Hand-over note after the visit to the surgical department

**What they need.** A near-infrared fluorescence camera on a cart: a wheeled cabinet with a balanced arm, moved by hand, that holds a zoom camera over the operating field. Surgeons want to see indocyanine green in tissue, with the normal colour view and the glow on screen at the same time. We expect to sell 100 a year.

**In use**
- The field lies 800 to 1,000 mm above the floor; the camera works from 500 to 700 mm above it, at least 1.25 m beyond the cart's foremost point.
- The camera must lean 40° any way from straight down.
- One hand moves it, with 30 N at most. It stays where it is left, without power, also on a 10° ramp.
- Zoom runs from end to end within 10 s.
- One stop key cuts light and lens motors, whatever the software does.

**Loads**
- 100 N on the head, at any joint's end of travel.
- 300 N down on the push handle.
- A 150 N push on the stretched arm must not tip the cart.

**Size and mass**
- Doors are 900 mm wide and 2.1 m high. The cart must pass with its wheels turned any way and the arm folded.
- Floor length up to 1,000 mm.
- 110 kg.

**Surroundings**
- Operating room: wiped daily with disinfectant, and saline gets spilled on top.
- Medical electrical rules (IEC 60601-1) apply. No part of the arm may trap a finger.
- 230 V, 300 W at most.
- Their 13.3 inch display has the VESA 75 pattern, M4.

**Money.** Aim for 9,000 euro of works cost for the mechanics, without optics and video units, and no more than 50,000 euro of tooling for the whole cart. Processes and suppliers are open.

---

**1. What the brief asks in numbers**

The window must hang between 1,300 mm (800 + 500) and 1,700 mm (1,000 + 700) above the floor. Far out there, 100 N on the head is the governing load: at the head's grip, 1.8 m from the column, it would add 180 N·m to the arm's own moment, estimated at 123 N·m: 303 N·m in all, if the joints did not give way first.

**2. Two links, because of the door**

One 1.1 m link would reach far enough. Folded upright from a shoulder at 1,282 mm, it would stand about 2.4 m high, and the door is 2.1 m. So there are two links of 550 mm with an elbow between them. The elbow's cover tops out at 1,282 + 550 + 52 = 1,884 mm.

**3. Springs carry the arm, friction holds it**

- A counterweight on a 0.3 m tail would need 55 / (9.81 × 0.3) = 19 kg for the shoulder alone, high up on a cart that must not tip. Coil springs inside the links do the job.
- A tension rod compresses each spring. A 90 mm spring link pulls the rod from a pin 30 mm above the pivot.
- With the lower link fully lowered, the spring is 111.7 mm shorter than free: 111.7 × 16.5 N/mm = 1.84 kN on a 29.9 mm lever, which is 55 N·m.
- The springs leave up to 0.8 N·m out of balance at the shoulder and 1.4 N·m at the elbow.

**4. Level knuckles without locks**

If the elbow were a plain hinge, friction would have to hold about 55 N·m there. Instead, each link is a parallelogram. Two steel bars of 10 × 3 mm, on cranks of 30 mm, keep elbow and wrist upright. A load of 100 N on the head lowers both links to their stops. There the elbow's bars carry about 100 N·m (estimate) on a lever of 30 × sin 42.5° = 20 mm: 100 / 0.020 / 2 = 2.5 kN each, or 139 MPa in the 18 mm² beside the eye's bore.

The link is a 50 × 65 × 3 mm extrusion. Spring, bars and cable duct set its size; stress does not.

**5. Each axis: asked and given**

| Axis | Asked | Given |
|---|---|---|
| Swivel, ±45° | 123 × sin 10° = 21 N·m on the ramp | 8 N·m drag, 50 N·m with the knob closed |
| Shoulder, 10° back to 85° forward | 55 × 2 sin 5° = 9.6, about 10 with the spring's error | 2 × 0.25 × 1,150 N × 14.2 mm + 4 in the pins = 12.2 N·m |
| Elbow, 30° above to 80° below level | 5.5 N·m; 7.6 hanging at its stop | 12.2 N·m, with the shoulder's disc springs |
| Swing, ±90° | 2.8 kg × 9.81 × 0.33 m × sin 10° = 1.6 N·m on the ramp, from the head alone | 0.25 × 200 N × 13.6 mm = 0.7 N·m drag, 10 N·m clamped |
| Roll ±45°, tilt ±90° | 1.5 N·m out of balance | 0.25 × 600 N × 17.8 mm = 2.7 N·m |
| Zoom, focus | a light carriage | 15 N at 5 mm/s |

Shoulder and elbow linings run against thin steel leaves screwed to the forks, so there is no lash when the hand lets go.

The stops take the rest. With the sub-arm swung across, 100 N acts about 1.4 m from the column, so the swivel's stop sees 140 N·m. One 8 mm dowel, 21 mm from the axis, takes it from the stop ring: 6.7 kN, or 133 MPa. Into the shoulder block it is shared by two dowels.

**6. A column held at two heights**

One flange on the cabinet's top would have to take the whole moment in bending. The column's tail therefore runs on into a second socket, 149 mm lower. 303 N·m becomes a pair of 2 kN forces that the side frames carry in their plane. The column is a steel tube, 55 mm outside. Where its lower bearing's seat widens the bore to 42 mm, it sees 303 N·m / 10.8 cm³ = 28 MPa. The spindle inside, 25 mm with a 14 mm bore, sees most: 303 N·m / 1.38 cm³ = 219 MPa, of the 650 that quenched and tempered 42CrMo4 bears.

**7. Ballast instead of a wider track**

With its wheels and brake pedals swung out, the cart is 874 mm wide and 902 mm long. Four steel plates at the rear weigh 0.11 × 0.39 × 0.06 × 7,850 = 20 kg. They add 52 N·m against tipping sideways and 102 N·m forward. Getting the 52 N·m from the track would take about 50 mm a side, and 974 mm does not pass the door. The price is mass.

**8. Two cameras behind one lens**

A single sensor with a changing filter shows the two pictures in turn. A dichroic cube shows them together: both camera seats lie 16 mm from its middle, and chosen shims bring both into focus. Infrared LEDs shine through an 800 nm short-pass filter, and a blocker on the cube keeps light below 820 nm from the infrared camera. A tube and a foam ring keep lamp light out of the lens.

Size 8 steppers drive two brass carriages by M3 screws, which lock themselves.

**9. Covers chosen for the tooling budget**

- Steel moulds for cabinet-sized covers would use up the 50,000 euro. These covers are vacuum formed in ABS, with at least 3° of draft, and most of their screw holes are oversize for shrinkage.
- Knuckle covers and head shells are sintered in PA12, which needs no tool.
- Only the foot cover, at 400 a year from one shape, earns an injection mould.

**10. Mains, stop and spills**

- A fused inlet and a two-pole switch feed a 500 VA isolation transformer and two medical supplies; the arm carries 24 V at most.
- The stop key's break contact drops a relay that feeds LEDs and lens motors.
- Foam seals, sealing washers and drip hoods are there to keep saline from the mains parts.
- One ten-core cable and two coaxes run through column and links, in closed ducts clear of the springs.

**Making**

- Laser-cut and bent steel: frames, shelves, rear cover. Laser-cut plate: base and top plate.
- Turned: column, spindles, pins, bushes, bezel, heat sink.
- Milled aluminium: forks (7075), knuckle blocks, lens plates.
- Extruded, then milled: links. Bent: push handle, sub-arm.
- Bought: casters, bearings, supplies, display, optics, cameras, steppers, disc springs, transport strap.

**Assembly and service**

1. Casters go on the bare base plate, while a spanner reaches their stems; then ballast, transformer and base covers.
2. The frame is built aside with loaded shelves and bolted on from below. The column lines up its two sockets before the cross members are tightened.
3. The cabinet covers go on from outside. The deck follows the handle's screws, which are driven through the open top.
4. The arm is pinned on the bench and lowered into the column whole.
5. Display, sub-arm and the aligned head follow.
6. Spring preload is set through a plugged slot in each link. The side shields pull off together with their clips, and uncover four of each side cover's six screws.

**Check against the brief**

- Reach: met. 1.41 m beyond the foremost point with the window at 1,700 mm, 1.52 m at 1,300 mm; 1.25 m is asked.
- Lean of 40°: met, 45° sideways and 90° along the sub-arm.
- Hand force: partly missed. Moving one link, with a push square to it, takes (12.2 + 0.8) / 0.55 = 24 N at the shoulder and (12.2 + 1.4) / 0.55 = 25 N at the elbow, at the most. Where the links stand square to each other, a slanting push that moves both takes √(23.6² + 24.7²) = 34 N. At any other angle one such push takes more: with the links 101° apart, as drawn, √(23.6² + 24.7² + 2 × 23.6 × 24.7 × cos 79°) / sin 79° = 38 N. Surgeons must try whether they can lead one link at a time. To come down toward 30 N, the joints need linings or springs that lose less by wear, so that less preload holds the ramp; these have to be worked out. The hinges' nuts are set to 600 N, since at 840 leaning the head against its own weight could take (3.7 + 1.5) / 0.15 = 35 N at the bezel. 600 N hold 2.7 N·m, 1.8 when worn, and take (2.7 + 1.5) / 0.15 = 28 N. A push down on the grip's end, 165 mm from the tilt axis, then tips the head at 2.7 / 0.165 = 16 N, before the arm sinks. The arm must be lowered by a hand on the head's housing, and surgeons must try whether that suits them.
- Staying put on the ramp: partly missed. The swivel needs its knob closed, and the swing its lever. The shoulder keeps 10.9 N·m when worn, against 10.1 asked; with the friction of 0.25 only assumed, that doesn't show that it holds, and the lining's friction must be measured first. The elbow has the same disc springs and keeps as much; lighter ones of 600 N would keep 7.3 N·m and fall short of the 7.6 asked at its hanging stop. Friction alone would let a hard jolt at a sill move the arm, so for transport a strap, bonded by one end to the lower link's rear wall and stowed round that link, goes round both folded links. Each then stands at its stop and can only leave it by opening the gap between them, which the strap prevents; this is to be tried at a sill. The swing still needs 3 N·m of drag, which takes 3 / (0.25 × 0.0136) = 880 N on its lining instead of 200. A spring that gives this in the same room has to be worked out, and the model doesn't have it. A drag of 22 N·m on the swivel would take 22 / 0.7 = 31 N or more with the arm folded, over the 30 N allowed, so the buyer is asked: may its knob hold it on a ramp?
- Zoom: met, 40 mm at 5 mm/s is 8 s of the 10 allowed.
- Both pictures at once: met, by a camera for each.
- Stop key: met by the relay circuit.
- 100 N on the head: to be tested at every stop. The sections worked above see 219 MPa at the most. A push up at the raised stops presses the wrist's bars with about 1 kN each and the elbow's with about 1.4, and unsupported they buckle at 0.6 at best: either the link's walls are shown to steady them, or they must be thicker.
- 300 N on the handle: met by calculation, 29 MPa at the tube's ends and 44 in the spigots, of about 110 that 6061-T6 keeps beside a weld, and 34 N·m / 10 mm = 3.4 kN on the M8 screw behind each, of the 21 kN that class 8.8 bears.
- 150 N push: not shown, and to be tested. The estimate is 155 N forward and 166 N sideways at the head's grip, 1.39 m up. Casters 20 mm further in on each side would allow only about 148 N sideways; where they stand, they add 126 × 9.81 × 0.02 = 25 N·m, or 148 + 25 / 1.39 = 166 N. The higher shoulder that the fingers need will lift the grip to 1.40 m, which leaves 166 × 1.39 / 1.40 = 165 N sideways and 155 × 1.39 / 1.40 = 154 N forward; the forward margin is thin and must be proved on the finished cart. With the window at 1,700 mm the grip is 1.81 m up, where the same moments allow only about 119 N forward and 127 N sideways, unless the links sink first. The casters must go further out (98 mm are left in length, 26 in width) and the ballast must grow, since 13 mm a side give only 126 × 9.81 × 0.013 = 16 of the 41 N·m missing sideways; how much is still to be calculated.
- Door and length: met, 874 mm wide, 1,884 mm high, 902 mm long on the floor; 1,897 mm high once the shoulder is raised for the fingers.
- Mass: missed. The estimate is 126 kg against 110; the ballast alone is 20 kg. A lighter cabinet tips sooner; whether 126 kg will do is for the surgical department to say.
- Fingers: missed, and to be tested once mended. Folded links stop 21 mm apart, or 18 at the stowed strap, the folded wrist stops 13 mm from the shoulder, and 12 mm stay free over the shoulder's sill; a finger needs 25 mm (ISO 13854). Setting the elbow's pivots 12 mm further apart and the shoulder's 13 mm higher gives 33, 25 and 25 mm. The lower link would still close to 17 mm over the shoulder block's front edge, and the upper one to 4 mm from the wrist base's rear edge: rubber bellows must keep fingers out of both. Three things have to be worked out first. The harness's arch in the wider elbow must grow from 17.5 to about 23 mm in radius, and then meets a spacer. The higher shoulder leaves only 40 − 35 − 4 = 1 mm of fork plate beside its spacer's seat. The bellows have no shape yet. The model has none of this, and can't be released without it.
- Disinfectant, spills and IEC 60601-1: to be tested.
- Power: met, the loads and fuses allow about 207 W behind the supplies, or 207 / (0.85 × 0.92) = 265 W at the inlet with the usual losses in supplies and transformer.
- VESA 75: met, four M4 screws at 75 × 75 mm.
- Cost and tooling: not costed. Formed and sintered covers, and a single mould, serve them. Parts and tools must be priced before release.

design.py (build123d, millimetres) builds the pieces and their assembly, and ends with product, the parts list, where each made piece names the folder of its shop programs. Part 1 of 5:

FILE: design.py
"""Near-infrared fluorescence camera cart: cabinet on casters, spring-balanced double parallelogram arm, zoom camera head."""

import math
from contextlib import contextmanager
from functools import cache

from build123d import *


# ---------------------------------------------------------------- sizes
# The arm reaches toward -x ("front"). Leans are degrees from upright, forward positive.

# Base
WHEEL_D, WHEEL_W, WHEEL_GAP, TYRE, TRAIL, CASTER_H = 125, 22, 38, 13, 45, 147
CASTER_X, CASTER_Y = (-298, 342), 306
BASE_X, BASE_Y, SKIRT_Z, BASE_TOP = (-366, 408), 244.5, 132, 197
FOOT_L, FOOT_TIP, FOOT_Y, FOOT_SCREW = 132, 112, 352, 34
PLATE_X, PLATE_Y, PLATE_Z, PLATE_T = (-354, 394), 232, 150, 8
PLATE_TOP = PLATE_Z + PLATE_T
LUG_W, LUG_Y, CASTER_BORE = 88, 332, 22
PAN_X, PAN_Y, PAN_WING_X, PAN_WING_Y, PAN_Z, PAN_FLANGE = (-350, 390), 150, (-165, 205), 224, 98, 11
PAN_SCREWS = [(x, y) for x in (-230, 255) for y in (-180, 180)]
BASE_WINDOW, LUG_NOTCH = (646, 462, 8.5), (98, 28)
BASE_POSTS = [(x, y) for x in (-341, 378) for y in (-90, 90)]
BALLAST, BALLAST_PLATES, BALLAST_X, BALLAST_BOLT_Y = (110, 390, 15), 4, 260, 120
FOOT_BOSS, TRANSFORMER_X = (8, 3.3), 115

# Frame
FRAME_X, FRAME_Y, FRAME_T, FRAME_WAIST, ROOF_X = 320, 228, 2, 765, 200
FRAME_BOLT_Y, FLOOR_BOLT_X, ROOF_BOLT_X = 216, (-280, 0, 280), (-145, -110, 110, 145)
END_FLANGE_Y, END_SCREW_Y, END_SCREW_Z = 148, 160, (250, 450, 650)
SHELF_Z, SHELF_X, SHELF_T, SHELF_LIP, SHELF_SCREW_X, SHELF_SCREW_DROP = (400, 620), 220, 1.5, 28, 170, 17
SHELF_HOLE, SHELF_HOLE_X, SHELF_HOLE_PITCH = 20, 198, 40
SHELF_BUSHES = [(1, -3), (1, 0)], [(-1, -1), (-1, 0), (-1, 1), (-1, 3), (-1, 4), (1, 1), (1, 2)]  # end and number of the holes that cables pass
ROOF_Z, ROOF_T = 901, 10
ROOF_TOP = ROOF_Z + ROOF_T
BEAM_Z, BEAM_W, BEAM_TAB, BEAM_SCREW, BULKHEAD_AT = 762, 110, 90, 30, (-185, 835)  # one cross member holds the column's tail, a second stands upright behind it
EARTH_STUD_X, EARTH_STUD_Z, BASE_EARTH, ROOF_EARTH = 270, (240, 270, 300, 330), (60, -150), (160, -110)

# Cabinet
COVER_T, SHELL_T, DRAFT, GAP = 3, 2.5, 3, 2  # upright walls of formed covers lean by the draft
CABINET_Z, CABINET_TOP, SIDE_Y, SEAM_Y = 200, 950, 245, 183
MIDDLE_Y = SEAM_Y - GAP
FRONT_BELLY, REAR_BELLY = (-357, 450, 3000), (369, 480, 2300)  # x and height of the crest, radius
FRONT_LEDGE, REAR_LEDGE = (776, (-234, 808), -213), (779, (241, 819), 229)  # height at the edge, inner corner, x at the top
DOOR_TOP, DOOR_RIM_X, NOSE_Y, NOSE_TOP_X, NOSE_BACK_X = 719, -324, 146, -292, -190
SHIELD = ((150, 941), (198, 490), (183, 208), (100, 104))  # half width and height: top, belly, knee, bottom
PANEL = ((127, 927), (171, 490), (157, 221), (76, 129))
SHIELD_H, SHIELD_SLOPE, SHIELD_GAP, PANEL_T = 17, 25, 0.5, 2
POST_L, COVER_HOLE, FRONT_BLOCK, FRONT_SCREW_X = 36, 6.6, (26, 20), -332  # the holes of formed covers are oversize for their shrinkage
LEDGE_SCREWS, CUP_WASHER = [(x, 745) for x in (-295, 295)], (24, 3.5, 1)  # diameter, height and floor of the cups under their heads
COVER_SCREWS = [(x, z) for x in (-130, 130) for z in (360, 860)]  # behind the shield
SHIELD_CLIPS = [(x, z) for x in (-100, 100) for z in (280, 760)]
DECK_H, DECK_POSTS = 16, [(x, y) for x in (-150, 150) for y in (-150, 150)]
DECK_RIB_L, DECK_RIB_X, DISH_RIB_X = 344, (-175, -107, -39, 29), (97, 165)  # 250 N sink the deck's middle by less than 2 mm
NOSE_SCREWS = [(-204, y) for y in (-100, 100)]
KEYPAD, KEYPAD_AT, KEYPAD_SINK = (140, 190, 32), (122, -26), 6
DISPLAY_GROMMET, KEYPAD_GROMMET, KEYPAD_OUTLET = (-212, 62), (-30, 100), (50, 13)
HANDLE_D, HANDLE_WALL, HANDLE_Y, HANDLE_Z, HANDLE_X, HANDLE_R, SPIGOT_D = 28, 2, 208, 926, (234, 426), 60, 20
HANDLE_BLOCK, HANDLE_BOLT_Y = (30, 40, 26), 12.5
GRIP_SECTION, GRIP_KNEE, GRIP_FOOT_X = (26, 28), (-284, 932), -318
REAR_T, REAR_WING_TOP = 1.5, 782
REAR_BRACKET_W, REAR_BRACKET_X, REAR_TOP_SCREW_Y, REAR_TOP_SCREW_Z = 320, ROOF_X - 12, (-140, 0, 140), 923  # x of the screws in its foot
FANS, FAN, FAN_PITCH = [(y, 715) for y in (-65, 65)], (80, 25), 71.5
INLET_AT, SWITCH_AT, EARTH_AT, REAR_STUD_AT = (-80, 270), (-10, 270), (60, 270), (-125, 270)
VIDEO_OUTLETS = [(y, 560) for y in (-45, -15, 15, 45)]
RECORDER_PORTS, PORT_D = {"USB port": (85, 560), "Network port": (122, 560)}, 22
HOOD, HOOD_Z = (280, 25, 20), (318, 760)  # drip hoods over the mains parts and the fans: width, reach, drop
EDGE_BREAK = 0.25  # brushed on the cut edges of rear cover and drip hoods, which are too large or too thin for the tumbler
DECK_SEAL, COLUMN_SEAL_H = (4, 5), 4

# Bought units in the cabinet: size, place on the shelf
SUPPLY, SUPPLY_AT = (160, 100, 38), [(90, -130), (90, 0)]
PROCESSOR, PROCESSOR_AT = (330, 215, 130), (0, -100)
RECORDER, RECORDER_AT = (290, 180, 95), (0, 118)
CONTROLLER, CONTROLLER_AT, BOARD_T, BOARD_EDGE, BOARD_LIFT = (120, 80), (100, 125), 1.6, 5, 8
TRANSFORMER, TRANSFORMER_GRIP, UNIT_EDGE = (160, 75), 62, 20

# Column and display
COLUMN_X, COLUMN_D, COLUMN_BORE, COLUMN_TOP = -240, 55, 39, 1165
SOCKET_D, SOCKET_HUB, SOCKET_PILOT, SOCKET_BORE, SOCKET_H, SOCKET_PCD = 104, 68, 64, 54, 33, 84
SWIVEL_BEARING, SWIVEL_SPAN, SWIVEL_NECK, CABLE_WAY = (25, 42, 9), 118, 29, 14
SWIVEL_BOLT_R, SWIVEL_BOLT_TURNS, STOP_RING_T = 21, (35, 78), 12  # behind the axis, where the arm pulls
SWIVEL_DOWEL = (8, 32)  # on the bolt circle: two into the shoulder block, and one of them into the stop ring, carry the stops' 140 N m
DOWEL_SLOT_L = 9  # the front dowel's seat in the shoulder block points at the rear dowel: its flanks carry the torque, its length takes up the pitch
LUG_T, LUG_H, LUG_TURN, LUG_INSET = 4, 9, 30, 0.3  # the stop on the rim of column and post: thickness, height, half its arc
SWIVEL_LOCK_Z, SWIVEL_LOCK_TURN, SWIVEL_RANGE = 1134, 135, 45
SWIVEL_THREAD, LOCK_SCREW = 11, (30, 74, 88)  # ends of the lock screw's M8 tip, its stem and its M8 stud
CLAMP_D, CLAMP_BORE, CLAMP_Z, CLAMP_LUG, CLAMP_SLIT, CLAMP_BLEND = 62, 55.2, 1122, (37, 14, 36), 4, 7  # the lugs: radius of their screws, half width, height
CLAMP_CUT, CLAMP_SCREW_TURNS, DRAG_Z, DRAG_SPRING = (80, 2, 55, 60), (-56, 56), 1151, (5.2, 10, 4.2)  # the saw cut: disc, width, radius and half arc of its path
BRAKE_D, BRAKE_H, SPOT_FACE = 52, 28, (17, 10)  # the track on the column, the height of its lining, the seat of the lock screw's washer
DISPLAY, DISPLAY_Z, DISPLAY_LEAN, DISPLAY_PIVOT, VESA = (335, 185, 42), 1085, 8, 88, 75
DISPLAY_ARM, DISPLAY_LUG, SCREEN = (36, 40), 20, (294, 165)
DISPLAY_CHANNEL, DISPLAY_BOW, VESA_PLATE = (124, 7), 6, 115  # width and depth of the channel down the display's back; how far its side edges bow

# Links; u runs along a link from its near pivot, v across it toward its top
LINK_L, LINK_W, LINK_H, LINK_WALL, LINK_CORNER = 550, 50, 65, 3, 4
EAR_R, WALL_END = 22, 8  # the pivots lie EAR_R above the link's underside
LOWER_LEAN, LOWER_RANGE, LOWER_BAR_LEAN = 13, (-10, 85), -52.5
UPPER_LEAN, UPPER_RANGE, UPPER_BAR_LEAN = 114, (60, 170), 25
PIVOT_D, BUSH_D, PIN_D, EYE_R, CRANK_R = 12, 16, 10, 9, 30
FORK_GAP, FORK_T, BAR_T, BAR_W, BAR_Y = 14, 10, 3, 10, 17.5
EYE_BORE, STEM_D, STEM_L, CRANK_HEAD, SPACER_D, SPACER_THREAD = 12, 8, (13.5, 9.5), (13, 0.8), 14, 11  # the eyes take PTFE-lined bushes; long and short stem
BUSH_SHIM, SEAT_SHIM = 0.5, 1  # chosen for each tube from 0.1 to 1 and from 0.5 to 1.5, which takes up the extrusion's tolerance
FORK_Y = FORK_GAP / 2 + FORK_T
HUB_R, ROOT_R, WALL_NOTCH_R, GUARD_LOBE, SHOULDER_BOLT_SINK, WRIST_BOLT_SINK = 15, 3.2, 4.5, 50, 7, 9
# The end of a link's top wall runs 0.8 over a drum of fork plates and guard, and meets nothing: the raised link stops inside, on the drum's nose.
DRUM_R, NOSE_R, NOSE_U, GUARD_TIP = 40, 4, (20, 32.8), (36, 46, 3)  # the flat of the nose; radius, angle and round of a guard's tip
SPRING_NUT_D, SPRING_NUT_T, TOMMY_HOLES, SETTING_SLOT, SETTING_U, NUT_BEARING = 33, 10, (5, 8), (10, 38), 472, (17, 30)  # a 5 mm bar turns the spring nut 55 degrees a stroke
SPRING_LINK_L, SPRING_LINK_T, SPRING_V = 90, 8, 12
SHOULDER_SLOT, ELBOW_SLOT = (-42, 110), (-7, 80, 162)  # the leans through which each spring link swings
# Each spring lies from end to end on an acetal guide that slides through the seat: it has 0.3 of play, and 0.8 or more to the levelling bars.
GUIDE_D, GUIDE_BORE, GUIDE_PLAY, GUIDE_SPIGOT, GUIDE_ENTRY = 21.4, 11, 0.3, (14, 10), 9  # the nut's spigot; the least length in the seat
SEAT_U, SEAT_L, SEAT_SCREW_Y, CLEVIS_L, ROD_L, SHOE, REST_WASHER = 168, 20, 11.5, 40, 365, (36, 6), (10.5, 30, 2.5)
LOWER_SPRING = dict(outside=34, wire=6, coils=36.5, free=381, fitted=300, anchor=-6)  # 16.5 N/mm carry 55 N m within 0.8 N m over the range
UPPER_SPRING = dict(outside=33, wire=5.5, coils=35, free=363, fitted=257, anchor=-7)  # 12.8 N/mm carry 36 N m within 1.4 N m
FRICTION_D, LINING_BORE, LINING_T, DISC_T, PIN_THREAD, SPRING_CAP = 34, 22, 1, 0.5, 14, (29, 3)
TAIL_R, TAIL_W, LOWER_TAIL_LEAN, UPPER_TAIL_LEAN = 35, 12, -115, -45  # each pressure disc is screwed to the fork by its tail, so it has no lash
# Two disc springs in series press each lining of shoulder and elbow with 1150 N. At a friction of 0.25, and with 4 N m in the pins, either joint holds 12.2 N m,
# and 10.9 after 0.3 mm of wear. A 10 degree slope asks 10.1 of the shoulder; of the elbow 5.5, and 7.6 where the link hangs at its stop.
# 24 N at the head move the shoulder, 25 N the elbow, at the most.
DISC_SPRING, DISC_SPRING_T, DISC_SPRING_H = (28, 10.2), 1, 1.2  # DIN 2093, free 1.9 high
STRAP, STRAP_U = (25, 3), 300  # width of the transport strap, thickness of its two turns; its place on the lower link

# Knuckles
KNUCKLE_W = 72
SHOULDER_X, SHOULDER_Z, SHOULDER_PIVOT = (-372, -210), (1190, 1258), (-347, 1282)
SHOULDER_COVER_X, SHOULDER_COVER_TOP = -290, 1312
SHOULDER_POCKET, SHOULDER_BOLTS, LID_SCREWS = 48, (-2, 20, 46), [(-216, y) for y in (-29, 29)]
SHOULDER_HEEL, SILL_T = (52, 10), 2  # reach and height of the fork plates' heel; the cover's sill over it stays 12 under the raised link's wall
ELBOW_SPAN, ELBOW_X, ELBOW_Z, ELBOW_CROWN, ELBOW_CHIN = 66, (-94, 46), (-30, 48), 4, 18
ELBOW_SPACER_AT, ELBOW_SCREW_X = (-16, 24), -28
ELBOW_FLAT, BRIDGE_X = 37, (-49, -33, -23, -12)  # the cover's bridge stands on the fork's flat top, and its ramps lift a finger away from both links
WRIST_X, WRIST_Z, WRIST_BASE_T = (-50, 28), (-27, 42), 20
WRIST_BOLTS, WRIST_DOWEL, WRIST_OUTLET_X, WRIST_SCREW = (-13, -40), (-40, -4), -27, (-43, 30)

# Post and sub-arm
POST_AHEAD, POST_D, POST_H, SWING_TURN, SWING_RANGE = 74, 44, 97, 8, 90
SWING_BEARING, SWING_SPAN, SWING_NECK, POST_BORE, POST_PILOT, POST_PCD = (20, 32, 7), 64, 23, 26, 29, 35
POST_DOWELS = [(0, -18), (0, 18)]  # carry the stops' 45 N m into the wrist base
SWING_SINK, SWING_LOCK_DROP, ROLL_BOSS, SPINDLE_SEAT, CIRCLIP_ROOM = 10, 24, (31, 9), 24, (29, 6)
# The swing's lever closes a slit bronze bush, which is also the upper bearing, on the spindle: 60 N on it hold 10 N m at a friction of 0.15, and no ball is loaded.
SWING_BUSH, BUSH_SLIT, LEVER_SEAT = (26, 22), 3, (8, 0.5)  # bore and length; the spot face under the lever's tip
DRUM_H, SWING_LINING, WAVE_SPRING, KEEPER_GROOVE = 8, (23.6, 31), (24.5, 30, 10), (28, 5.4)  # 200 N on a lining drag the swing with 0.7 N m
ROLL_BLOCK_H, ROLL_AXIS_H, ROLL_RANGE, TILT_RANGE = 48, 25, 45, 90
HINGE_L, HINGE_FLANGE, HINGE_PCD, HINGE_BORE, HINGE_PILOT, HUB_SPIGOT = 44, (40, 10), 26, 14, 3, 24
STOP_PIN_D, STOP_PIN_R, STOP_SLOT_PLAY, STOP_SLOT_DEPTH = 4, HINGE_PCD / 2, 0.2, 4
# Roll and tilt: three disc springs in series press the shaft's own flange with 600 N on a lining that lies outside its holes. At a friction of 0.25 this holds
# 2.7 N m, and 1.8 after 0.25 mm of wear, against 1.5 N m out of balance. A push down on the grip's end tips the head at 16 N, before the arm sinks.
HINGE_LINING, THRUST_T, HINGE_SPRING, HINGE_SPRINGS, HINGE_NUT, HINGE_CLIP = (32, 39), 4, (20, 8.2, 0.9, 1.215), 3, (8, 13, 9.2), (5, 0.8, 6)
EYE_AT, EYE_X = (34, -34), (-57, -49.5)  # the conduit's eye under the sub-arm
SUBARM_L, SUBARM_Y, SUBARM_R, SUBARM_BAR, SUBARM_COVER, SUBARM_OVER = 320, 116, 70, (16, 40), (23, 46), 24
SUBARM_X = -(POST_D / 2 + LINING_T + HINGE_FLANGE[1] + SUBARM_BAR[0] / 2)
SUBARM_SCREWS = [(-150, SUBARM_Y)]  # from above
SUBARM_END_SCREWS = (-285, 12)  # x and half pitch of the pair in the outer face; one more sits in the inner face, over the conduit's eye

# Head, about the point where the roll and tilt axes cross
LENS_X, HEAD_D, HEAD_Z, HEAD_SEAM_X = -40, 108, (-109, 98), -10
BOX_X, BOX_Y, BOX_Z = 66, 45, (-88, 85)
BEZEL_Z, WINDOW_D, HEAD_GRIP_Z, BRACKET, BRACKET_NECK = (-150, -113), 99, -38, (76, 94, 14), 36
CHASSIS_Y, CHASSIS_T, OUTLET_AT = 34, 6, (36, 8)
FRONT_SHELL_SCREWS, REAR_SHELL_SCREWS = [(LENS_X, z) for z in (-66, 67)], [(50, z) for z in (-66, 67)]
LENS_PLATE, LOWER_PLATE_Z, UPPER_PLATE_Z, LENS_PLATE_SCREW_X = (50, 40, 8), -104, 16, 17
LENS_COVER_T, LENS_COVER_SCREW_Y, RELAY_D, APERTURE = 1, -9, 18, 12
GUIDE_RODS, GUIDE_ROD_D, MOTORS, MOTOR = [(0, -23), (0, 24)], 5, [(13, -28), (-13, -28)], (20, 30)
CARRIAGE_T, LENS_D, ZOOM_TRAVEL, FOCUS_TRAVEL, COLLAR_L, LEAD = 12, 28, 40, 16, 6, 0.5
GUIDE_L, CARRIAGE_NOSE, MAGNET, MAGNET_X = 25, (16, 27.5), (3, 2), 11  # length of the guiding bore; half width and y of the nose
CUBE, CUBE_FLOOR, SENSOR_PATH, SHIM_T = 20, 10, 16, 0.5  # both cameras' seats lie SENSOR_PATH from the cube's middle
SPLITTER = (2 * SENSOR_PATH, 2 * SENSOR_PATH, CUBE_FLOOR + CUBE / 2 + SENSOR_PATH)
SENSOR, SENSOR_SCREW, SENSOR_PEG, SPLITTER_SCREWS = (30, 12), 12.5, (2.5, 12), [(-7, 12), (7, -12)]
SINK_SLOTS, SINK_SLOT, SINK_BOSS, SINK_BASE = 18, (6, 31), (52, 6), 8  # air slots between the fins: count, width and inner centre
SINK_D, SINK_BORE, SINK_H, SINK_PCD, LED_PCD, LED_RING, LEAD_NOTCH = 100, 36.4, 24, 45, 86, (96, 40), (10, 2.5)
BAFFLE, LENS_SEAL, WINDOW_T = (39.6, 14), (35, 43, 3), 2  # a tube and a foam ring part the lamps from the lens
FILTER = (WINDOW_D, 1)  # overlaps the bezel's lip by 4.4 all round; its edge and the window's are bedded in black sealant
CHECK_LED, CHECK_TUBE = (30, 250), (6, 8)  # radius and angle on the LED ring; its black sleeve
BEZEL_VENTS, BEZEL_VENT_Z, BEZEL_VENT_CUT = 6, (-120, -115), (40, 60)  # each is the bite of a disc: its diameter, and the radius of its centre
BEZEL_LIP, BEZEL_SCREW_Z, BEZEL_SCREW_TURNS, LENS_BOARD, LENS_BOARD_AT = 3, -124, (30, 150, 270), (40, 100), (39, -4)
HOME_SCREW_X, HOME_RISE, GRIP_PIN_R = 21, 2, 11

# Cables
CONDUIT_D = 16
ARM_CABLE_D, COAX_D, LEAD_D = 5.5, 2.5, 4
# The harness is held by a clamp in the shoulder and the gland under the wrist. Between them it slides in smooth ducts, clear of the springs, and bends to 17 at the least.
DUCT, DUCT_LIP, DUCT_MITRE = (13, 7.5, 0.7), 2, 10  # width, height, wall; its floor stands over the ends of the link's wall
HARNESS_WAY, HARNESS_ARCH, HARNESS_CLAMP_AT = (11.6, 7), (17.5, 4), (-274, 13)  # the arch's radius, and its centre's drop under the elbow's pivots

# ISO metric screws: pitch, clearance hole
PITCH = {2: 0.4, 3: 0.5, 4: 0.7, 5: 0.8, 6: 1, 8: 1.25, 10: 1.5, 12: 1.75, 16: 2}
CLEAR = {2: 2.4, 3: 3.4, 4: 4.5, 5: 5.5, 6: 6.6, 8: 9, 10: 11}
CLINCH_HOLE, STANDOFF_HOLE, STUD_HOLE = {5: 6.4, 6: 8.7}, {3: 4.2, 5: 7.1}, 5
TOOTHED_T, SEALING_WASHER_T = 0.6, 1.5
PRESS, HUB_PRESS, COLUMN_PRESS, PLAY, DOWEL_GRIP = 0.04, 0.06, 0.09, 0.05, 0.02
SHOE_SEAT = PIN_D - 0.09
PIN_SEAT, STOP_PIN_SEAT, GUIDE_ROD_SEAT, SWIVEL_DOWEL_SEAT = (d - DOWEL_GRIP for d in (PIN_D, STOP_PIN_D, GUIDE_ROD_D, SWIVEL_DOWEL[0]))
POST_DOWEL_HOLE = STOP_PIN_D + DOWEL_GRIP

UP, DOWN, FRONT, REAR, NEAR, FAR = (0, 0, 1), (0, 0, -1), (-1, 0, 0), (1, 0, 0), (0, -1, 0), (0, 1, 0)
ON_TOP, UNDER = (Align.CENTER, Align.CENTER, Align.MIN), (Align.CENTER, Align.CENTER, Align.MAX)
SIDES = (-1, 1)


# ---------------------------------------------------------------- drawing aids
def sin(degrees):
    return math.sin(math.radians(degrees))


def cos(degrees):
    return math.cos(math.radians(degrees))


def tan(degrees):
    return math.tan(math.radians(degrees))


def facing(point, way, across=None):
    """A place whose z points the given way: out of a hole, or from a screw's shank to its head."""
    return Plane(origin=point, z_dir=way, x_dir=across).location


def ring(diameter, count, start=0):
    return [(diameter / 2 * cos(start + 360 * k / count), diameter / 2 * sin(start + 360 * k / count)) for k in range(count)]


def corners(length, width, edge=0, at=(0, 0)):
    return [(at[0] + i * (length / 2 - edge), at[1] + j * (width / 2 - edge)) for i in SIDES for j in SIDES]


def leaning(radius, lean):
    """x and z of a point at that radius and lean from a pivot."""
    return -radius * sin(lean), radius * cos(lean)


def on_link(lean, u, v, pivot_x=0):
    """x and z, from its pivot, of a point of a link that leans so."""
    return pivot_x - u * sin(lean) + v * cos(lean), u * cos(lean) + v * sin(lean)


def belt(circles):
    """The outline that wraps anticlockwise round circles (x, y, r): r > 0 a boss, r < 0 a fillet, 0 a corner."""
    spans = []
    for (ax, ay, ar), (bx, by, br) in zip(circles, circles[1:] + circles[:1]):
        way = math.atan2(by - ay, bx - ax) + math.asin((ar - br) / math.hypot(bx - ax, by - ay))
        out = Vector(math.sin(way), -math.cos(way))
        spans.append((Vector(ax, ay) + out * ar, Vector(bx, by) + out * br))
    with BuildSketch() as outline:
        with BuildLine():
            for (start, end), (onward, _) in zip(spans, spans[1:] + spans[:1]):
                Line(start, end)
                if (onward - end).length > 1e-6:
                    TangentArc(end, onward, tangent=end - start)
        make_face()
    return outline.sketch


def rounded(points):
    """An anticlockwise polygon (x, y, r) with each corner rounded by its own radius."""
    circles = []
    for before, (x, y, r), after in zip(points[-1:] + points, points, points[1:] + points[:1]):
        here = Vector(x, y)
        back, onward = (Vector(*before[:2]) - here).normalized(), (Vector(*after[:2]) - here).normalized()
        centre = here + (back + onward).normalized() * (r / sin(back.get_angle(onward) / 2))
        circles.append((centre.X, centre.Y, math.copysign(r, onward.cross(back).Z)))
    return belt(circles)


def folded(points, thickness):
    """The section of a sheet that lies to the left of a polyline, bent with an inside radius of one thickness."""
    points = [Vector(*p) for p in points]
    ways = [(b - a).normalized() for a, b in zip(points, points[1:])]
    near, far = [], []
    for point, before, after in zip(points, ways[:1] + ways, ways + ways[-1:]):
        left = Vector(-(before + after).Y, (before + after).X) * (thickness / (1 + before.dot(after)))
        turn = before.cross(after).Z
        radii = (0, 0) if abs(turn) < 1e-9 else (2 * thickness, thickness) if turn > 0 else (thickness, 2 * thickness)
        near.append((point.X, point.Y, radii[0]))
        far.append(((point + left).X, (point + left).Y, radii[1]))
    return rounded(near + far[::-1])


def cut_edges(sheet, thickness):
    """The square edges that the laser leaves along both faces of a bent sheet."""
    normals = {}
    for face in sheet.faces():
        for edge in face.edges():
            normals.setdefault(edge, []).append(face.normal_at(edge @ 0.5))
    return [edge for edge, (one, *other) in normals.items() if other and one.dot(other[0]) < 0.5 and edge.length > 1.1 * thickness]


def turned(profile):
    """A polygon (r, z) as the half section to revolve about Z."""
    with BuildSketch(Plane.XZ) as section:
        with BuildLine():
            Polyline(*profile, close=True)
        make_face()
    return section.sketch


def drawn(outline, depth, edge, inset=0, below=0, draft=DRAFT):
    """The body of a formed pan with its rim on z = 0; inset by a wall it is the room inside, which may run on below the rim."""
    with BuildPart() as pan:
        with BuildSketch(Plane.XY.offset(-below)):
            add(outline)
            if inset or below:
                offset(amount=below * tan(draft) - inset / cos(draft))
        extrude(amount=depth - inset + below, dir=UP, taper=draft)
        if edge:
            fillet(pan.edges().group_by(Axis.Z)[-1], edge - inset)
    return pan.part


def drill(diameter, depth):
    """A plain hole at each current location."""
    Cylinder(diameter / 2, depth, align=UNDER, mode=Mode.SUBTRACT)


def blind(diameter, depth):
    """A hole that ends in the drill's point, at each current location."""
    drill(diameter, depth)
    with Locations(Pos(0, 0, -depth) * Rot(180, 0, 0)):
        Cone(diameter / 2, 0, diameter / 2 / tan(59), align=ON_TOP, mode=Mode.SUBTRACT)


def tap(size, depth):
    """A blind tapped hole at each current location; the tap drill goes three pitches deeper."""
    drill(size, depth)
    blind(size - PITCH[size], depth + 3 * PITCH[size])


def countersink(size, depth):
    """A clearance hole for an ISO 10642 screw at each current location."""
    drill(CLEAR[size], depth)
    Cone(CLEAR[size] / 2, 1.12 * size, 1.12 * size - CLEAR[size] / 2, align=UNDER, mode=Mode.SUBTRACT)


def lead_in(diameter, chamfer_size=0.4):
    """A chamfer at the mouth of a bore at each current location."""
    Cone(diameter / 2, diameter / 2 + chamfer_size, chamfer_size, align=UNDER, mode=Mode.SUBTRACT)


def block(x, y, z, mode=Mode.ADD):
    """A box between limits."""
    with Locations((min(x), min(y), min(z))):
        Box(abs(x[1] - x[0]), abs(y[1] - y[0]), abs(z[1] - z[0]), align=(Align.MIN,) * 3, mode=mode)


# ---------------------------------------------------------------- base
CASTERS = [(x, side * CASTER_Y) for x in CASTER_X for side in SIDES]
FOOT_SCREWS = [(x + side * FOOT_SCREW, y) for x, y in CASTERS for side in SIDES]
FLOOR_BOLTS = [facing((x, side * FRAME_BOLT_Y, 0), DOWN) for x in FLOOR_BOLT_X for side in SIDES]


@cache
def make_base_plate():
    lugs = [point for x in CASTER_X for point in ((x - LUG_W / 2, PLATE_Y, 4), (x - LUG_W / 2, LUG_Y, 16), (x + LUG_W / 2, LUG_Y, 16), (x + LUG_W / 2, PLATE_Y, 4))]
    half = [(PLATE_X[0], PLATE_Y, 3), *lugs, (PLATE_X[1], PLATE_Y, 3)]
    with BuildPart() as plate:
        extrude(rounded([(x, -y, r) for x, y, r in half] + half[::-1]), PLATE_T, dir=UP)
        with BuildSketch():
            with Locations((-200, 0)):
                RectangleRounded(180, 280, 20)  # cooling air comes up here
        extrude(amount=PLATE_T, mode=Mode.SUBTRACT)
        for diameter, spots in (
            (CASTER_BORE, CASTERS),
            (CLEAR[4], FOOT_SCREWS),
            (5, BASE_POSTS + PAN_SCREWS + [BASE_EARTH]),
            (8, [(TRANSFORMER_X, 0)] + [(BALLAST_X, side * BALLAST_BOLT_Y) for side in SIDES]),
        ):
            with Locations(*[(x, y, PLATE_T) for x, y in spots]):
                drill(diameter, PLATE_T)
        with Locations(*FLOOR_BOLTS):
            countersink(6, PLATE_T)
    return plate.part


@cache
def make_caster_nut():
    """Pressed into the base plate from above."""
    r, low = (CASTER_BORE + HUB_PRESS) / 2, 0.5 - PLATE_T
    with BuildPart() as nut:
        revolve(turned([(8, low), (r - 0.5, low), (r, low + 0.5), (r, 0), (17.5, 0), (17.5, 11.5), (17, 12), (8, 12)]), Axis.Z)
    return nut.part


@cache
def make_ballast_plate():
    with BuildPart() as plate:
        with BuildSketch():
            RectangleRounded(*BALLAST[:2], 15)
            with Locations(*[(0, side * BALLAST_BOLT_Y) for side in SIDES]):
                Circle(CLEAR[8] / 2, mode=Mode.SUBTRACT)
        extrude(amount=BALLAST[2])
    return plate.part


def pan_body(inset=0, below=0):
    (x0, x1), (w0, w1) = PAN_X, PAN_WING_X
    half = [(x0, PAN_Y, 25), (w0, PAN_Y, 25), (w0, PAN_WING_Y, 25), (w1, PAN_WING_Y, 25), (w1, PAN_Y, 25), (x1, PAN_Y, 25)]
    return drawn(rounded([(x, -y, r) for x, y, r in half] + half[::-1]), PLATE_Z - PAN_Z, 8, inset, below, draft=5)


@cache
def make_belly_pan():
    """Drawn upside down; its flange lies against the base plate."""
    with BuildPart() as pan:
        add(pan_body())
        block((PAN_X[0] - PAN_FLANGE, PAN_X[1] + PAN_FLANGE), (-PAN_WING_Y - PAN_FLANGE, PAN_WING_Y + PAN_FLANGE), (0, COVER_T))
        add(pan_body(COVER_T), mode=Mode.SUBTRACT)
        with Locations(*[(x, y, COVER_T) for x, y in PAN_SCREWS]):
            drill(CLEAR[5], COVER_T)
        with Locations((-200, 0, PLATE_Z - PAN_Z)):
            with GridLocations(40, 40, 4, 5):
                drill(20, COVER_T)  # air inlets
    return pan.part


def base_body(inset=0, below=0):
    outline = rounded([(BASE_X[0], -BASE_Y, 12), (BASE_X[1], -BASE_Y, 12), (BASE_X[1], BASE_Y, 12), (BASE_X[0], BASE_Y, 12)])
    return drawn(outline, BASE_TOP - SKIRT_Z, 6, inset, below)


@cache
def make_base_cover():
    with BuildPart() as cover:
        add(base_body())
        add(base_body(COVER_T), mode=Mode.SUBTRACT)
        with BuildSketch():
            RectangleRounded(*BASE_WINDOW)  # the frame passes through
        extrude(amount=BASE_TOP - SKIRT_Z, mode=Mode.SUBTRACT)
        for x in CASTER_X:
            block((x - LUG_NOTCH[0] / 2, x + LUG_NOTCH[0] / 2), (-FOOT_Y, FOOT_Y), (0, LUG_NOTCH[1]), Mode.SUBTRACT)
        with Locations(*[(x, y, BASE_TOP - SKIRT_Z) for x, y in BASE_POSTS]):
            drill(COVER_HOLE, COVER_T)
    return cover.part


FOOT_JOINT = Plane(origin=(0, BASE_Y - CASTER_Y + 0.5, 0), z_dir=(0, cos(DRAFT), sin(DRAFT)))


def foot_body(inset=0):
    """About the caster's stem, standing out toward +y."""
    root, tip = BASE_Y - CASTER_Y, FOOT_Y - CASTER_Y
    outline = rounded([(-FOOT_L / 2, root - 30, 12), (FOOT_L / 2, root - 30, 12), (FOOT_L / 2, root + 20, 60), (FOOT_TIP / 2, tip, 16),
                       (-FOOT_TIP / 2, tip, 16), (-FOOT_L / 2, root + 20, 60)])
    return drawn(outline, BASE_TOP - SKIRT_Z, 6, inset)


@cache
def make_foot_cover():
    with BuildPart() as foot:
        add(foot_body())
        add(foot_body(COVER_T), mode=Mode.SUBTRACT)
        split(bisect_by=FOOT_JOINT)
        with Locations(*[(side * FOOT_SCREW, 0, PLATE_TOP - SKIRT_Z) for side in SIDES]):  # bosses for two tapping screws
            Cone(FOOT_BOSS[0] / 2, FOOT_BOSS[0] / 2 + POST_L * tan(1), POST_L, align=ON_TOP)
            Cone(FOOT_BOSS[1] / 2, FOOT_BOSS[1] / 2 - POST_L * tan(0.5), POST_L, align=ON_TOP, mode=Mode.SUBTRACT)
        ceiling = foot.faces().filter_by(Plane.XY).sort_by(SortBy.AREA)[-2]
        fillet([edge for root in ceiling.inner_wires() for edge in root.edges()], COVER_T / 3)
    return foot.part


# ---------------------------------------------------------------- frame
BEAM_SCREWS = [spot for side in SIDES for spot in ((COLUMN_X + side * BEAM_SCREW, BEAM_Z - SHELF_SCREW_DROP), (BULKHEAD_AT[0] + SHELF_SCREW_DROP, BULKHEAD_AT[1] + side * BEAM_SCREW))]


@cache
def make_side_frame():
    """x as in the cart, y upward; the web's outer face lies on z = 0 and the flanges point inward, toward +z."""
    t, bend = FRAME_T, 2 * FRAME_T
    half = [(FRAME_X - bend, PLATE_TOP + bend, 0), (FRAME_X - bend, FRAME_WAIST, 0), (ROOF_X, FRAME_WAIST, 20), (ROOF_X, ROOF_Z - bend, 0)]
    with BuildPart() as frame:
        with BuildSketch():
            add(rounded(half + [(-x, y, r) for x, y, r in half[::-1]]))
            for low, high, wide in ((205, 345, 460), (420, 565, 520), (640, 720, 520), (775, 860, 200)):
                with Locations((0, (low + high) / 2)):
                    RectangleRounded(wide, high - low, 20, mode=Mode.SUBTRACT)
        extrude(amount=t)
        reach = FRAME_Y - FRAME_BOLT_Y + 14
        extrude(Plane.YZ * folded([(PLATE_TOP, reach), (PLATE_TOP, 0), (PLATE_TOP + 10, 0)], t), FRAME_X - 20, both=True)
        extrude(Plane.YZ * folded([(ROOF_Z - 10, 0), (ROOF_Z, 0), (ROOF_Z, reach)], t), ROOF_X, both=True)
        low, wide = CABINET_Z + 5, FRAME_Y - END_FLANGE_Y
        for flange in ([(FRAME_X - 10, 0), (FRAME_X, 0), (FRAME_X, wide)], [(-FRAME_X, wide), (-FRAME_X, 0), (10 - FRAME_X, 0)]):
            extrude(Plane.XZ.offset(-low) * folded(flange, t), FRAME_WAIST - low, dir=FAR)
        shelf_screws = [(side * SHELF_SCREW_X, z - SHELF_SCREW_DROP) for side in SIDES for z in SHELF_Z]
        for diameter, spots in (
            (CLEAR[5], [Pos(x, z, t) for x, z in shelf_screws + BEAM_SCREWS + [(-x, z) for x, z in BEAM_SCREWS]]),
            (STANDOFF_HOLE[5], [Pos(x, z, t) for x, z in LEDGE_SCREWS + COVER_SCREWS]),
            (CLINCH_HOLE[6], [facing((x, PLATE_TOP, FRAME_Y - FRAME_BOLT_Y), NEAR) for x in FLOOR_BOLT_X]),
            (CLEAR[6], [facing((x, ROOF_Z, FRAME_Y - FRAME_BOLT_Y), FAR) for x in ROOF_BOLT_X]),
            (CLINCH_HOLE[5], [facing((side * FRAME_X, z, FRAME_Y - END_SCREW_Y), (side, 0, 0)) for side in SIDES for z in END_SCREW_Z]),
            (STUD_HOLE, [Pos(side * EARTH_STUD_X, z, t) for side in SIDES for z in EARTH_STUD_Z]),
        ):
            with Locations(*spots):
                drill(diameter, t)
    return frame.part


def shelf(screws, standoffs=()):
    """A channel with its top on z = 0."""
    y = FRAME_Y - FRAME_T
    with BuildPart() as tray:
        extrude(Plane.YZ * folded([(y, -SHELF_LIP), (y, 0), (-y, 0), (-y, -SHELF_LIP)], SHELF_T), SHELF_X, both=True)
        for diameter, spots in (
            (CLINCH_HOLE[5], [facing((i * SHELF_SCREW_X, j * y, -SHELF_SCREW_DROP), (0, j, 0)) for i in SIDES for j in SIDES]),
            (CLEAR[4], screws),
            (STANDOFF_HOLE[3], standoffs),
            (SHELF_HOLE, [(i * SHELF_HOLE_X, k * SHELF_HOLE_PITCH) for i in SIDES for k in range(-4, 5)]),
        ):
            if spots:
                with Locations(*spots):
                    drill(diameter, SHELF_T)
    return tray.part


SUPPLY_SCREWS = [spot for at in SUPPLY_AT for spot in corners(*SUPPLY[:2], UNIT_EDGE, at)]
VIDEO_SCREWS = corners(*PROCESSOR[:2], UNIT_EDGE, PROCESSOR_AT) + corners(*RECORDER[:2], UNIT_EDGE, RECORDER_AT)
CONTROLLER_SCREWS = corners(*CONTROLLER, BOARD_EDGE, CONTROLLER_AT)


@cache
def make_power_shelf():
    return shelf(SUPPLY_SCREWS, CONTROLLER_SCREWS)


@cache
def make_video_shelf():
    return shelf(VIDEO_SCREWS)


BEAM_GROMMET = (DISPLAY_GROMMET[0] - COLUMN_X, DISPLAY_GROMMET[1])
BEAM_NUTS = [facing((i * BEAM_SCREW, j * (FRAME_Y - FRAME_T - SHELF_T), -SHELF_SCREW_DROP), (0, -j, 0)) for i in SIDES for j in SIDES]


@cache
def make_cross_member():
    """A shallow tray between the side frames, about the column's axis, with its top on z = 0.."""
    t, x, y = SHELF_T, BEAM_W / 2, FRAME_Y - FRAME_T
    with BuildPart() as beam:
        extrude(Plane.XZ * folded([(x, -SHELF_LIP), (x, 0), (-x, 0), (-x, -SHELF_LIP)], t), y - 8, both=True)
        extrude(Plane.YZ * folded([(y, -SHELF_LIP), (y, 0), (-y, 0), (-y, -SHELF_LIP)], t), BEAM_TAB / 2, both=True)
        for diameter, spots in (
            (SOCKET_PILOT + 0.4, [(0, 0)]),
            (CLEAR[8], ring(SOCKET_PCD, 6, 30)),
            (SHELF_HOLE, [BEAM_GROMMET]),
            (CLINCH_HOLE[5], BEAM_NUTS),
        ):
            with Locations(*spots):
                drill(diameter, t)
    return beam.part


SOCKET_BOLTS = [(COLUMN_X + x, y) for x, y in ring(SOCKET_PCD, 6, 30)]
HANDLE_BLOCKS = [(i * (ROOF_X - HANDLE_BLOCK[0] / 2), j * HANDLE_Y) for i in SIDES for j in SIDES]
HANDLE_BOLTS = [(x, y + side * HANDLE_BOLT_Y) for x, y in HANDLE_BLOCKS for side in SIDES]
REAR_BRACKET_SCREWS = [(REAR_BRACKET_X, y) for y in REAR_TOP_SCREW_Y]


@cache
def make_top_plate():
    x, y, tip = ROOF_X, FRAME_Y, COLUMN_X - SOCKET_D / 2
    half = [(tip, 40, 25), (-x, 140, 15), (-x, y, 3), (x, y, 3)]
    with BuildPart() as plate:
        with BuildSketch():
            add(rounded([(u, -v, r) for u, v, r in half] + half[::-1]))
            with Locations((20, 0)):
                RectangleRounded(220, 260, 30, mode=Mode.SUBTRACT)
        extrude(amount=ROOF_T)
        for diameter, spots in (
            (SOCKET_PILOT + 0.4, [(COLUMN_X, 0)]),
            (8, SOCKET_BOLTS),
            (16, [DISPLAY_GROMMET]),
            (6, HANDLE_BOLTS + [(u, side * FRAME_BOLT_Y) for u in ROOF_BOLT_X for side in SIDES]),
            (5, [ROOF_EARTH, *DECK_POSTS, *NOSE_SCREWS, *REAR_BRACKET_SCREWS]),
        ):
            with Locations(*[(u, v, ROOF_T) for u, v in spots]):
                drill(diameter, ROOF_T)
    return plate.part


@cache
def make_handle_block():
    """Stands on the top plate."""
    long, wide, high = HANDLE_BLOCK
    with BuildPart() as anchor:
        Box(long, wide, high, align=ON_TOP)
        with Locations(*[(0, side * HANDLE_BOLT_Y, high) for side in SIDES]):
            drill(CLEAR[6], high)
        with Locations(facing((long / 2, 0, HANDLE_Z - ROOF_TOP), REAR)):
            drill(CLEAR[8], long)
    return anchor.part


REAR_KNEE, REAR_TOP = REAR_LEDGE[1], (REAR_LEDGE[2], CABINET_TOP - DECK_H - 1)


def on_rear_top(z, y=0, inset=0):
    """A place on the rear cover's top face, or so far inside it; z points out of the cabinet."""
    lean = math.degrees(math.atan2(REAR_KNEE[0] - REAR_TOP[0], REAR_TOP[1] - REAR_KNEE[1]))
    return facing((REAR_KNEE[0] - (z - REAR_KNEE[1]) * tan(lean) - inset / cos(lean), y, z), (cos(lean), 0, sin(lean)))


REAR_TOP_SCREWS = [on_rear_top(REAR_TOP_SCREW_Z, y) for y in REAR_TOP_SCREW_Y]


@cache
def make_rear_cover_bracket():
    """Screwed on the top plate, it holds the rear cover's top edge.."""
    heel, tip = (on_rear_top(z, inset=REAR_T).position for z in (ROOF_TOP, REAR_TOP[1] - 1))
    with BuildPart() as bracket:
        extrude(Plane.XZ * folded([(REAR_BRACKET_X - 12, ROOF_TOP), (heel.X, heel.Z), (tip.X, tip.Z)], REAR_T), REAR_BRACKET_W / 2, both=True)
        with Locations(*[(x, y, ROOF_TOP + REAR_T) for x, y in REAR_BRACKET_SCREWS]):
            drill(COVER_HOLE, REAR_T)
        with Locations(*REAR_TOP_SCREWS):
            drill(CLINCH_HOLE[5], 2 * REAR_T + 1)
    return bracket.part


@cache
def make_rear_cover(edge_break=EDGE_BREAK):
    """In the cart's coordinates. Two wings, bent rearward, close the side covers' hollow bulges."""
    t, outside, root = REAR_T, Plane.YZ.offset(FRAME_X + REAR_T), MIDDLE_Y - 2 * REAR_T
    line = [(outside.origin.X, CABINET_Z), (outside.origin.X, REAR_KNEE[1] - 31), REAR_KNEE, REAR_TOP]
    with BuildPart() as cover:
        extrude(Plane.XZ * folded(line, t), MIDDLE_Y, both=True)
        for side in SIDES:
            block((FRAME_X, FRAME_X + t), (side * root, side * MIDDLE_Y), (CABINET_Z, REAR_WING_TOP), Mode.SUBTRACT)
            with BuildPart():
                bend = [(FRAME_X, side * (root - 10)), (FRAME_X, side * MIDDLE_Y), (REAR_BELLY[0] + 1, side * MIDDLE_Y)]
                extrude(Pos(0, 0, CABINET_Z) * folded(bend[::-side], t), REAR_KNEE[1] - CABINET_Z, dir=UP)
                extrude(Plane.XZ * side_outline(), SIDE_Y, both=True, mode=Mode.INTERSECT)
                block((FRAME_X, FRAME_X + 4 * t), (-SIDE_Y, SIDE_Y), (REAR_WING_TOP, REAR_KNEE[1]), Mode.SUBTRACT)
            block((FRAME_X, FRAME_X + t), (side * (root - t), side * MIDDLE_Y), (REAR_WING_TOP, REAR_WING_TOP + 2), Mode.SUBTRACT)  # bend relief
        with BuildSketch(outside):
            with Locations(*FANS):
                with GridLocations(0, 8, 1, 8):
                    SlotOverall(60, 5)
        extrude(amount=-t, mode=Mode.SUBTRACT)
        if edge_break:
            chamfer(cut_edges(cover.part, t), edge_break)
        with Locations(*REAR_TOP_SCREWS):
            drill(COVER_HOLE, t)
        with BuildSketch(outside):
            with Locations(*[(side * END_SCREW_Y, z) for side in SIDES for z in END_SCREW_Z]):
                Circle(CLEAR[5] / 2)
            with Locations(*FANS):
                with GridLocations(FAN_PITCH, FAN_PITCH, 2, 2):
                    Circle(CLEAR[4] / 2)
            with Locations(INLET_AT):
                Rectangle(28.4, 47.4)  # IEC 60320 C14 inlet with fuse drawer
            with Locations(SWITCH_AT):
                Rectangle(22.4, 30.4)
            with Locations(EARTH_AT):
                Circle(CLEAR[6] / 2)
            with Locations(*VIDEO_OUTLETS):
                Circle(6.2)  # BNC bulkhead couplers
            with Locations(*RECORDER_PORTS.values()):
                Circle(PORT_D / 2 + 0.2)
            with Locations(REAR_STUD_AT):
                Circle(STUD_HOLE / 2)
        extrude(amount=-REAR_T, mode=Mode.SUBTRACT)
    return cover.part


@cache
def make_drip_hood(edge_break=EDGE_BREAK):
    """Bonded to the rear cover with sealing tape, on x = 0.."""
    wide, reach, drop = HOOD
    with BuildPart() as hood:
        extrude(Plane.XZ * folded([(0, drop), (0, 0), (reach, -drop)], 1), wide / 2, both=True)
        if edge_break:
            chamfer(cut_edges(hood.part, 1), edge_break)
    return hood.part


# ---------------------------------------------------------------- cabinet covers
def belly(curve, z):
    """The point of the front or rear bulge at that height."""
    x, crest, radius = curve
    return x - math.copysign(radius - math.sqrt(radius**2 - (z - crest) ** 2), x), z


@cache
def side_outline():
    """x and z of the side covers' rim, run on below the cabinet, where the cover is trimmed."""
    low, top = CABINET_Z - 40, CABINET_TOP + 1
    (front_z, front_corner, front_x), (rear_z, rear_corner, rear_x) = FRONT_LEDGE, REAR_LEDGE
    with BuildSketch() as outline:
        with BuildLine():
            Line(belly(FRONT_BELLY, low), belly(REAR_BELLY, low))
            ThreePointArc(belly(REAR_BELLY, low), REAR_BELLY[:2], belly(REAR_BELLY, rear_z))
            Polyline(belly(REAR_BELLY, rear_z), rear_corner, (rear_x, top), (front_x, top), front_corner, belly(FRONT_BELLY, front_z))
            ThreePointArc(belly(FRONT_BELLY, front_z), FRONT_BELLY[:2], belly(FRONT_BELLY, low))
        make_face()
        fillet([v for v in outline.vertices() if (v.X, v.Y) not in (front_corner, rear_corner)], 14)
        fillet([outline.vertices().sort_by_distance((*corner, 0))[0] for corner in (front_corner, rear_corner)], 45)
    return outline.sketch


@cache
def side_body(inset=0, below=0):
    return drawn(side_outline(), SIDE_Y - SEAM_Y, 8, inset, below)

def ledge_place(inset=0):
    """Where a corner grip stands on the near cover's ledge, in that cover's coordinates; z points out of the cover."""
    edge, corner = Vector(belly(FRONT_BELLY, FRONT_LEDGE[0])), Vector(FRONT_LEDGE[1])
    along, depth = (corner - edge).normalized(), HANDLE_Y - SEAM_Y
    out = Vector(-along.Y, along.X)
    point = edge + along * ((GRIP_FOOT_X - edge.X) / along.X) - out * depth * tan(DRAFT) + Vector(0, 0, depth)
    normal = out * cos(DRAFT) + Vector(0, 0, sin(DRAFT))
    return facing(point - normal * inset, normal)


@cache
def make_near_side_cover():
    """x as in the cart, y upward, rim on z = 0; open at the bottom."""
    with BuildPart() as cover:
        add(side_body())
        add(side_body(COVER_T), mode=Mode.SUBTRACT)
        split(bisect_by=Plane(origin=(0, CABINET_Z, 0), z_dir=FAR))
        for diameter, spots in ((COVER_HOLE, LEDGE_SCREWS + COVER_SCREWS), (CLEAR[5], SHIELD_CLIPS)):
            with Locations(*[(x, z, SIDE_Y - SEAM_Y) for x, z in spots]):
                drill(diameter, COVER_T)
        with Locations(*[facing((side * (ROOF_X + 40), HANDLE_Z, HANDLE_Y - SEAM_Y), (side, 0, 0)) for side in SIDES]):
            drill(SPIGOT_D + 1, 40)
        with Locations(ledge_place(-1)):
            drill(CLEAR[5], COVER_T + 2)
    return cover.part


@cache
def make_far_side_cover():
    with BuildPart() as cover:
        add(mirror(make_near_side_cover(), Plane.YZ, mode=Mode.PRIVATE))
    return cover.part


def shield_outline(rows, corner):
    top, crest, knee, bottom = rows
    with BuildSketch() as outline:
        with BuildLine():
            for side in SIDES:
                ThreePointArc(*[(side * x, z) for x, z in (top, crest, knee)])
                Line(*[(side * x, z) for x, z in (knee, bottom)])
            for x, z in (top, bottom):
                Line((-x, z), (x, z))
        make_face()
        fillet(outline.vertices(), corner)
    return outline.sketch


def shield_body(inset=0, below=0):
    return drawn(shield_outline(SHIELD, 20), SHIELD_H, 6, inset, below, SHIELD_SLOPE)


@cache
def make_side_shield():
    with BuildPart() as shield:
        add(shield_body())
        add(shield_body(COVER_T), mode=Mode.SUBTRACT)
        split(bisect_by=Plane.XY.offset(SHIELD_GAP))
    return shield.part


@cache
def make_side_panel():
    with BuildPart() as panel:
        extrude(shield_outline(PANEL, 8), PANEL_T, dir=UP)
    return panel.part


def door_body(inset=0, below=0):
    """x across the cart, y upward, z forward from the rim."""
    crest_x, crest_z, radius = FRONT_BELLY
    outline = rounded([(-MIDDLE_Y, CABINET_Z, 10), (MIDDLE_Y, CABINET_Z, 10), (MIDDLE_Y, DOOR_TOP, 10), (-MIDDLE_Y, DOOR_TOP, 10)])
    with BuildPart() as door:
        add(drawn(outline, 45, 0, inset, below))
        with Locations((0, crest_z, DOOR_RIM_X - crest_x - radius)):
            Cylinder(radius - inset, 3 * MIDDLE_Y, rotation=(0, 90, 0), mode=Mode.INTERSECT)
        fillet(door.faces().sort_by(Axis.Z)[-1].edges(), 6 - inset)
    return door.part


FRONT_BLOCK_Z = (END_SCREW_Z[0], END_SCREW_Z[-1])


def door_wall(depth, inset=0):
    """Half the front cover's width, so far ahead of its rim."""
    return MIDDLE_Y - inset / cos(DRAFT) - depth * tan(DRAFT)


@cache
def make_front_cover():
    """Screwed on through its side walls, where the side covers hide the screws."""
    depth = DOOR_RIM_X - FRONT_SCREW_X
    with BuildPart() as door:
        add(door_body())
        add(door_body(COVER_T), mode=Mode.SUBTRACT)
        with Locations(*[facing((side * door_wall(depth, COVER_T), z, depth), (-side * cos(DRAFT), 0, -sin(DRAFT))) for side in SIDES for z in FRONT_BLOCK_Z]):
            drill(COVER_HOLE, COVER_T + 1)
    return door.part


FRONT_BLOCK_INSERT = facing((door_wall(DOOR_RIM_X - FRONT_SCREW_X, COVER_T) - END_SCREW_Y, 0, -FRAME_X - FRONT_SCREW_X), (cos(DRAFT), 0, sin(DRAFT)))


@cache
def make_front_cover_block():
    """Screwed to the frame's flange, which is z = 0."""
    long, high = FRONT_BLOCK
    with BuildPart() as pad:
        block((-10, 20), (-long / 2, long / 2), (0, high))
        split(bisect_by=Plane(FRONT_BLOCK_INSERT), keep=Keep.BOTTOM)
        with Locations((0, 0, high)):
            drill(CLEAR[5], high)
            drill(10.5, high - 4)
        with Locations(FRONT_BLOCK_INSERT):
            drill(6, 10.5)
    return pad.part


def nose_body(inset=0):
    """The brow between the corner recesses, on a wider body that continues the side covers' ledges; it runs on beyond the trimmed edges."""
    (edge_z, corner, top_x), low, back = FRONT_LEDGE, DOOR_TOP - 15, NOSE_BACK_X + 30
    foot, edge = belly(FRONT_BELLY, low), belly(FRONT_BELLY, edge_z)
    brow = [(*foot, 0), (back, low, 0), (back - 15, CABINET_TOP, 0), (NOSE_TOP_X, CABINET_TOP, 10), (*edge, 40)]
    wings = [(foot[0] + 0.5, low, 0), (back, low, 0), (back - 15, CABINET_TOP - 0.5, 0), (top_x, CABINET_TOP - 0.5, 14), (*corner, 45), (edge[0] + 0.5, edge_z, 14)]
    with BuildPart() as nose:
        for outline, half, edge_r in ((brow, NOSE_Y, 6), (wings, MIDDLE_Y + 10, 0)):
            with BuildPart() as slab:
                with BuildSketch(Plane.XZ):
                    add(rounded(outline))
                    if inset:
                        offset(amount=-inset)
                extrude(amount=SIDE_Y, both=True)
                for side in SIDES:
                    split(bisect_by=Plane(origin=(0, side * (half - inset), CABINET_TOP), z_dir=(0, -side * cos(DRAFT), -sin(DRAFT))))
                if edge_r:
                    rims = slab.edges().filter_by(lambda e: abs(e.center().Y) > 1 and e.center().Z > low + 10 and e.center().X < NOSE_BACK_X)
                    fillet(rims, edge_r - inset)
    return nose.part


@cache
def make_nose():
    with BuildPart() as nose:
        add(nose_body())
        add(nose_body(COVER_T), mode=Mode.SUBTRACT)
        block((FRONT_BELLY[0], NOSE_BACK_X), (-MIDDLE_Y, MIDDLE_Y), (DOOR_TOP + GAP, CABINET_TOP + 5), Mode.INTERSECT)
        for diameter, spot in ((COLUMN_D + 2, (COLUMN_X, 0)), (18, DISPLAY_GROMMET), *[(COVER_HOLE, spot) for spot in NOSE_SCREWS]):
            with Locations((*spot, CABINET_TOP)):
                drill(diameter, COVER_T)
    return nose.part


def deck_body(inset=0, below=0):
    x0, x1 = NOSE_BACK_X + GAP, REAR_LEDGE[2] + 1
    with BuildPart() as deck:
        add(drawn(rounded([(x0, -MIDDLE_Y, 8), (x1, -MIDDLE_Y, 8), (x1, MIDDLE_Y, 8), (x0, MIDDLE_Y, 8)]), DECK_H, 5, inset, below))
        with BuildSketch(Plane.XY.offset(DECK_H - KEYPAD_SINK - inset)):  # dish for the control panel
            with Locations(KEYPAD_AT):
                RectangleRounded(KEYPAD[0] + 2 + inset, KEYPAD[1] + 2 + inset, 15 + inset / 2)
        extrude(amount=KEYPAD_SINK + 1, taper=-40, mode=Mode.SUBTRACT)
    return deck.part


@cache
def make_deck():
    with BuildPart() as deck:
        add(deck_body())
        add(deck_body(COVER_T), mode=Mode.SUBTRACT)
        with Locations((*KEYPAD_GROMMET, DECK_H)):
            drill(10, COVER_T)
        with Locations(*[(x, y, DECK_H) for x, y in DECK_POSTS]):
            drill(COVER_HOLE, COVER_T)
    return deck.part


@cache
def make_deck_rib():
    """x across the cart, y upward. Solvent-bonded under the deck, it stands on the top plate and bridges its window.."""
    with BuildPart() as rib:
        with BuildSketch():
            with Locations((0, POST_L / 2)):
                RectangleRounded(DECK_RIB_L, POST_L, 2)
        extrude(amount=COVER_T / 2, both=True)
    return rib.part


@cache
def make_notched_deck_rib():
    """Carries the dish of the control panel.."""
    with BuildPart() as rib:
        add(make_deck_rib())
        with BuildSketch():
            with Locations((KEYPAD_AT[1], POST_L)):
                RectangleRounded(KEYPAD[1] + 20, 2 * KEYPAD_SINK, 3)
        extrude(amount=COVER_T, both=True, mode=Mode.SUBTRACT)
    return rib.part


@cache
def make_column_seal():
    """Foam, at its free height."""
    with BuildPart() as seal:
        Cylinder(SOCKET_HUB / 2, COLUMN_SEAL_H, align=ON_TOP)
        Cylinder(COLUMN_D / 2, COLUMN_SEAL_H, align=ON_TOP, mode=Mode.SUBTRACT)
    return seal.part


@cache
def make_near_grip():
    """In the near side cover's coordinates."""
    thick, wide = GRIP_SECTION
    foot, depth = ledge_place().position, HANDLE_Y - SEAM_Y
    knee = Vector(*GRIP_KNEE, depth)
    with BuildPart() as grip:
        with BuildLine() as path:
            FilletPolyline((-ROOF_X, knee.Y, depth), knee, foot + (foot - knee) * 0.15, radius=24)
        with BuildSketch(Plane.YZ.offset(-ROOF_X)):
            with Locations((knee.Y, depth)):
                RectangleRounded(thick, wide, 9)
        sweep(path=path.line)
        add(side_body(), mode=Mode.SUBTRACT)
        with Locations(facing((-ROOF_X, HANDLE_Z, depth), REAR)):
            Cylinder(SPIGOT_D / 2, 24, align=UNDER)
            drill(9, 20)
        with Locations(ledge_place() * Pos(0, 0, -0.1) * Rot(180, 0, 0)):
            drill(6, 14)
    return grip.part
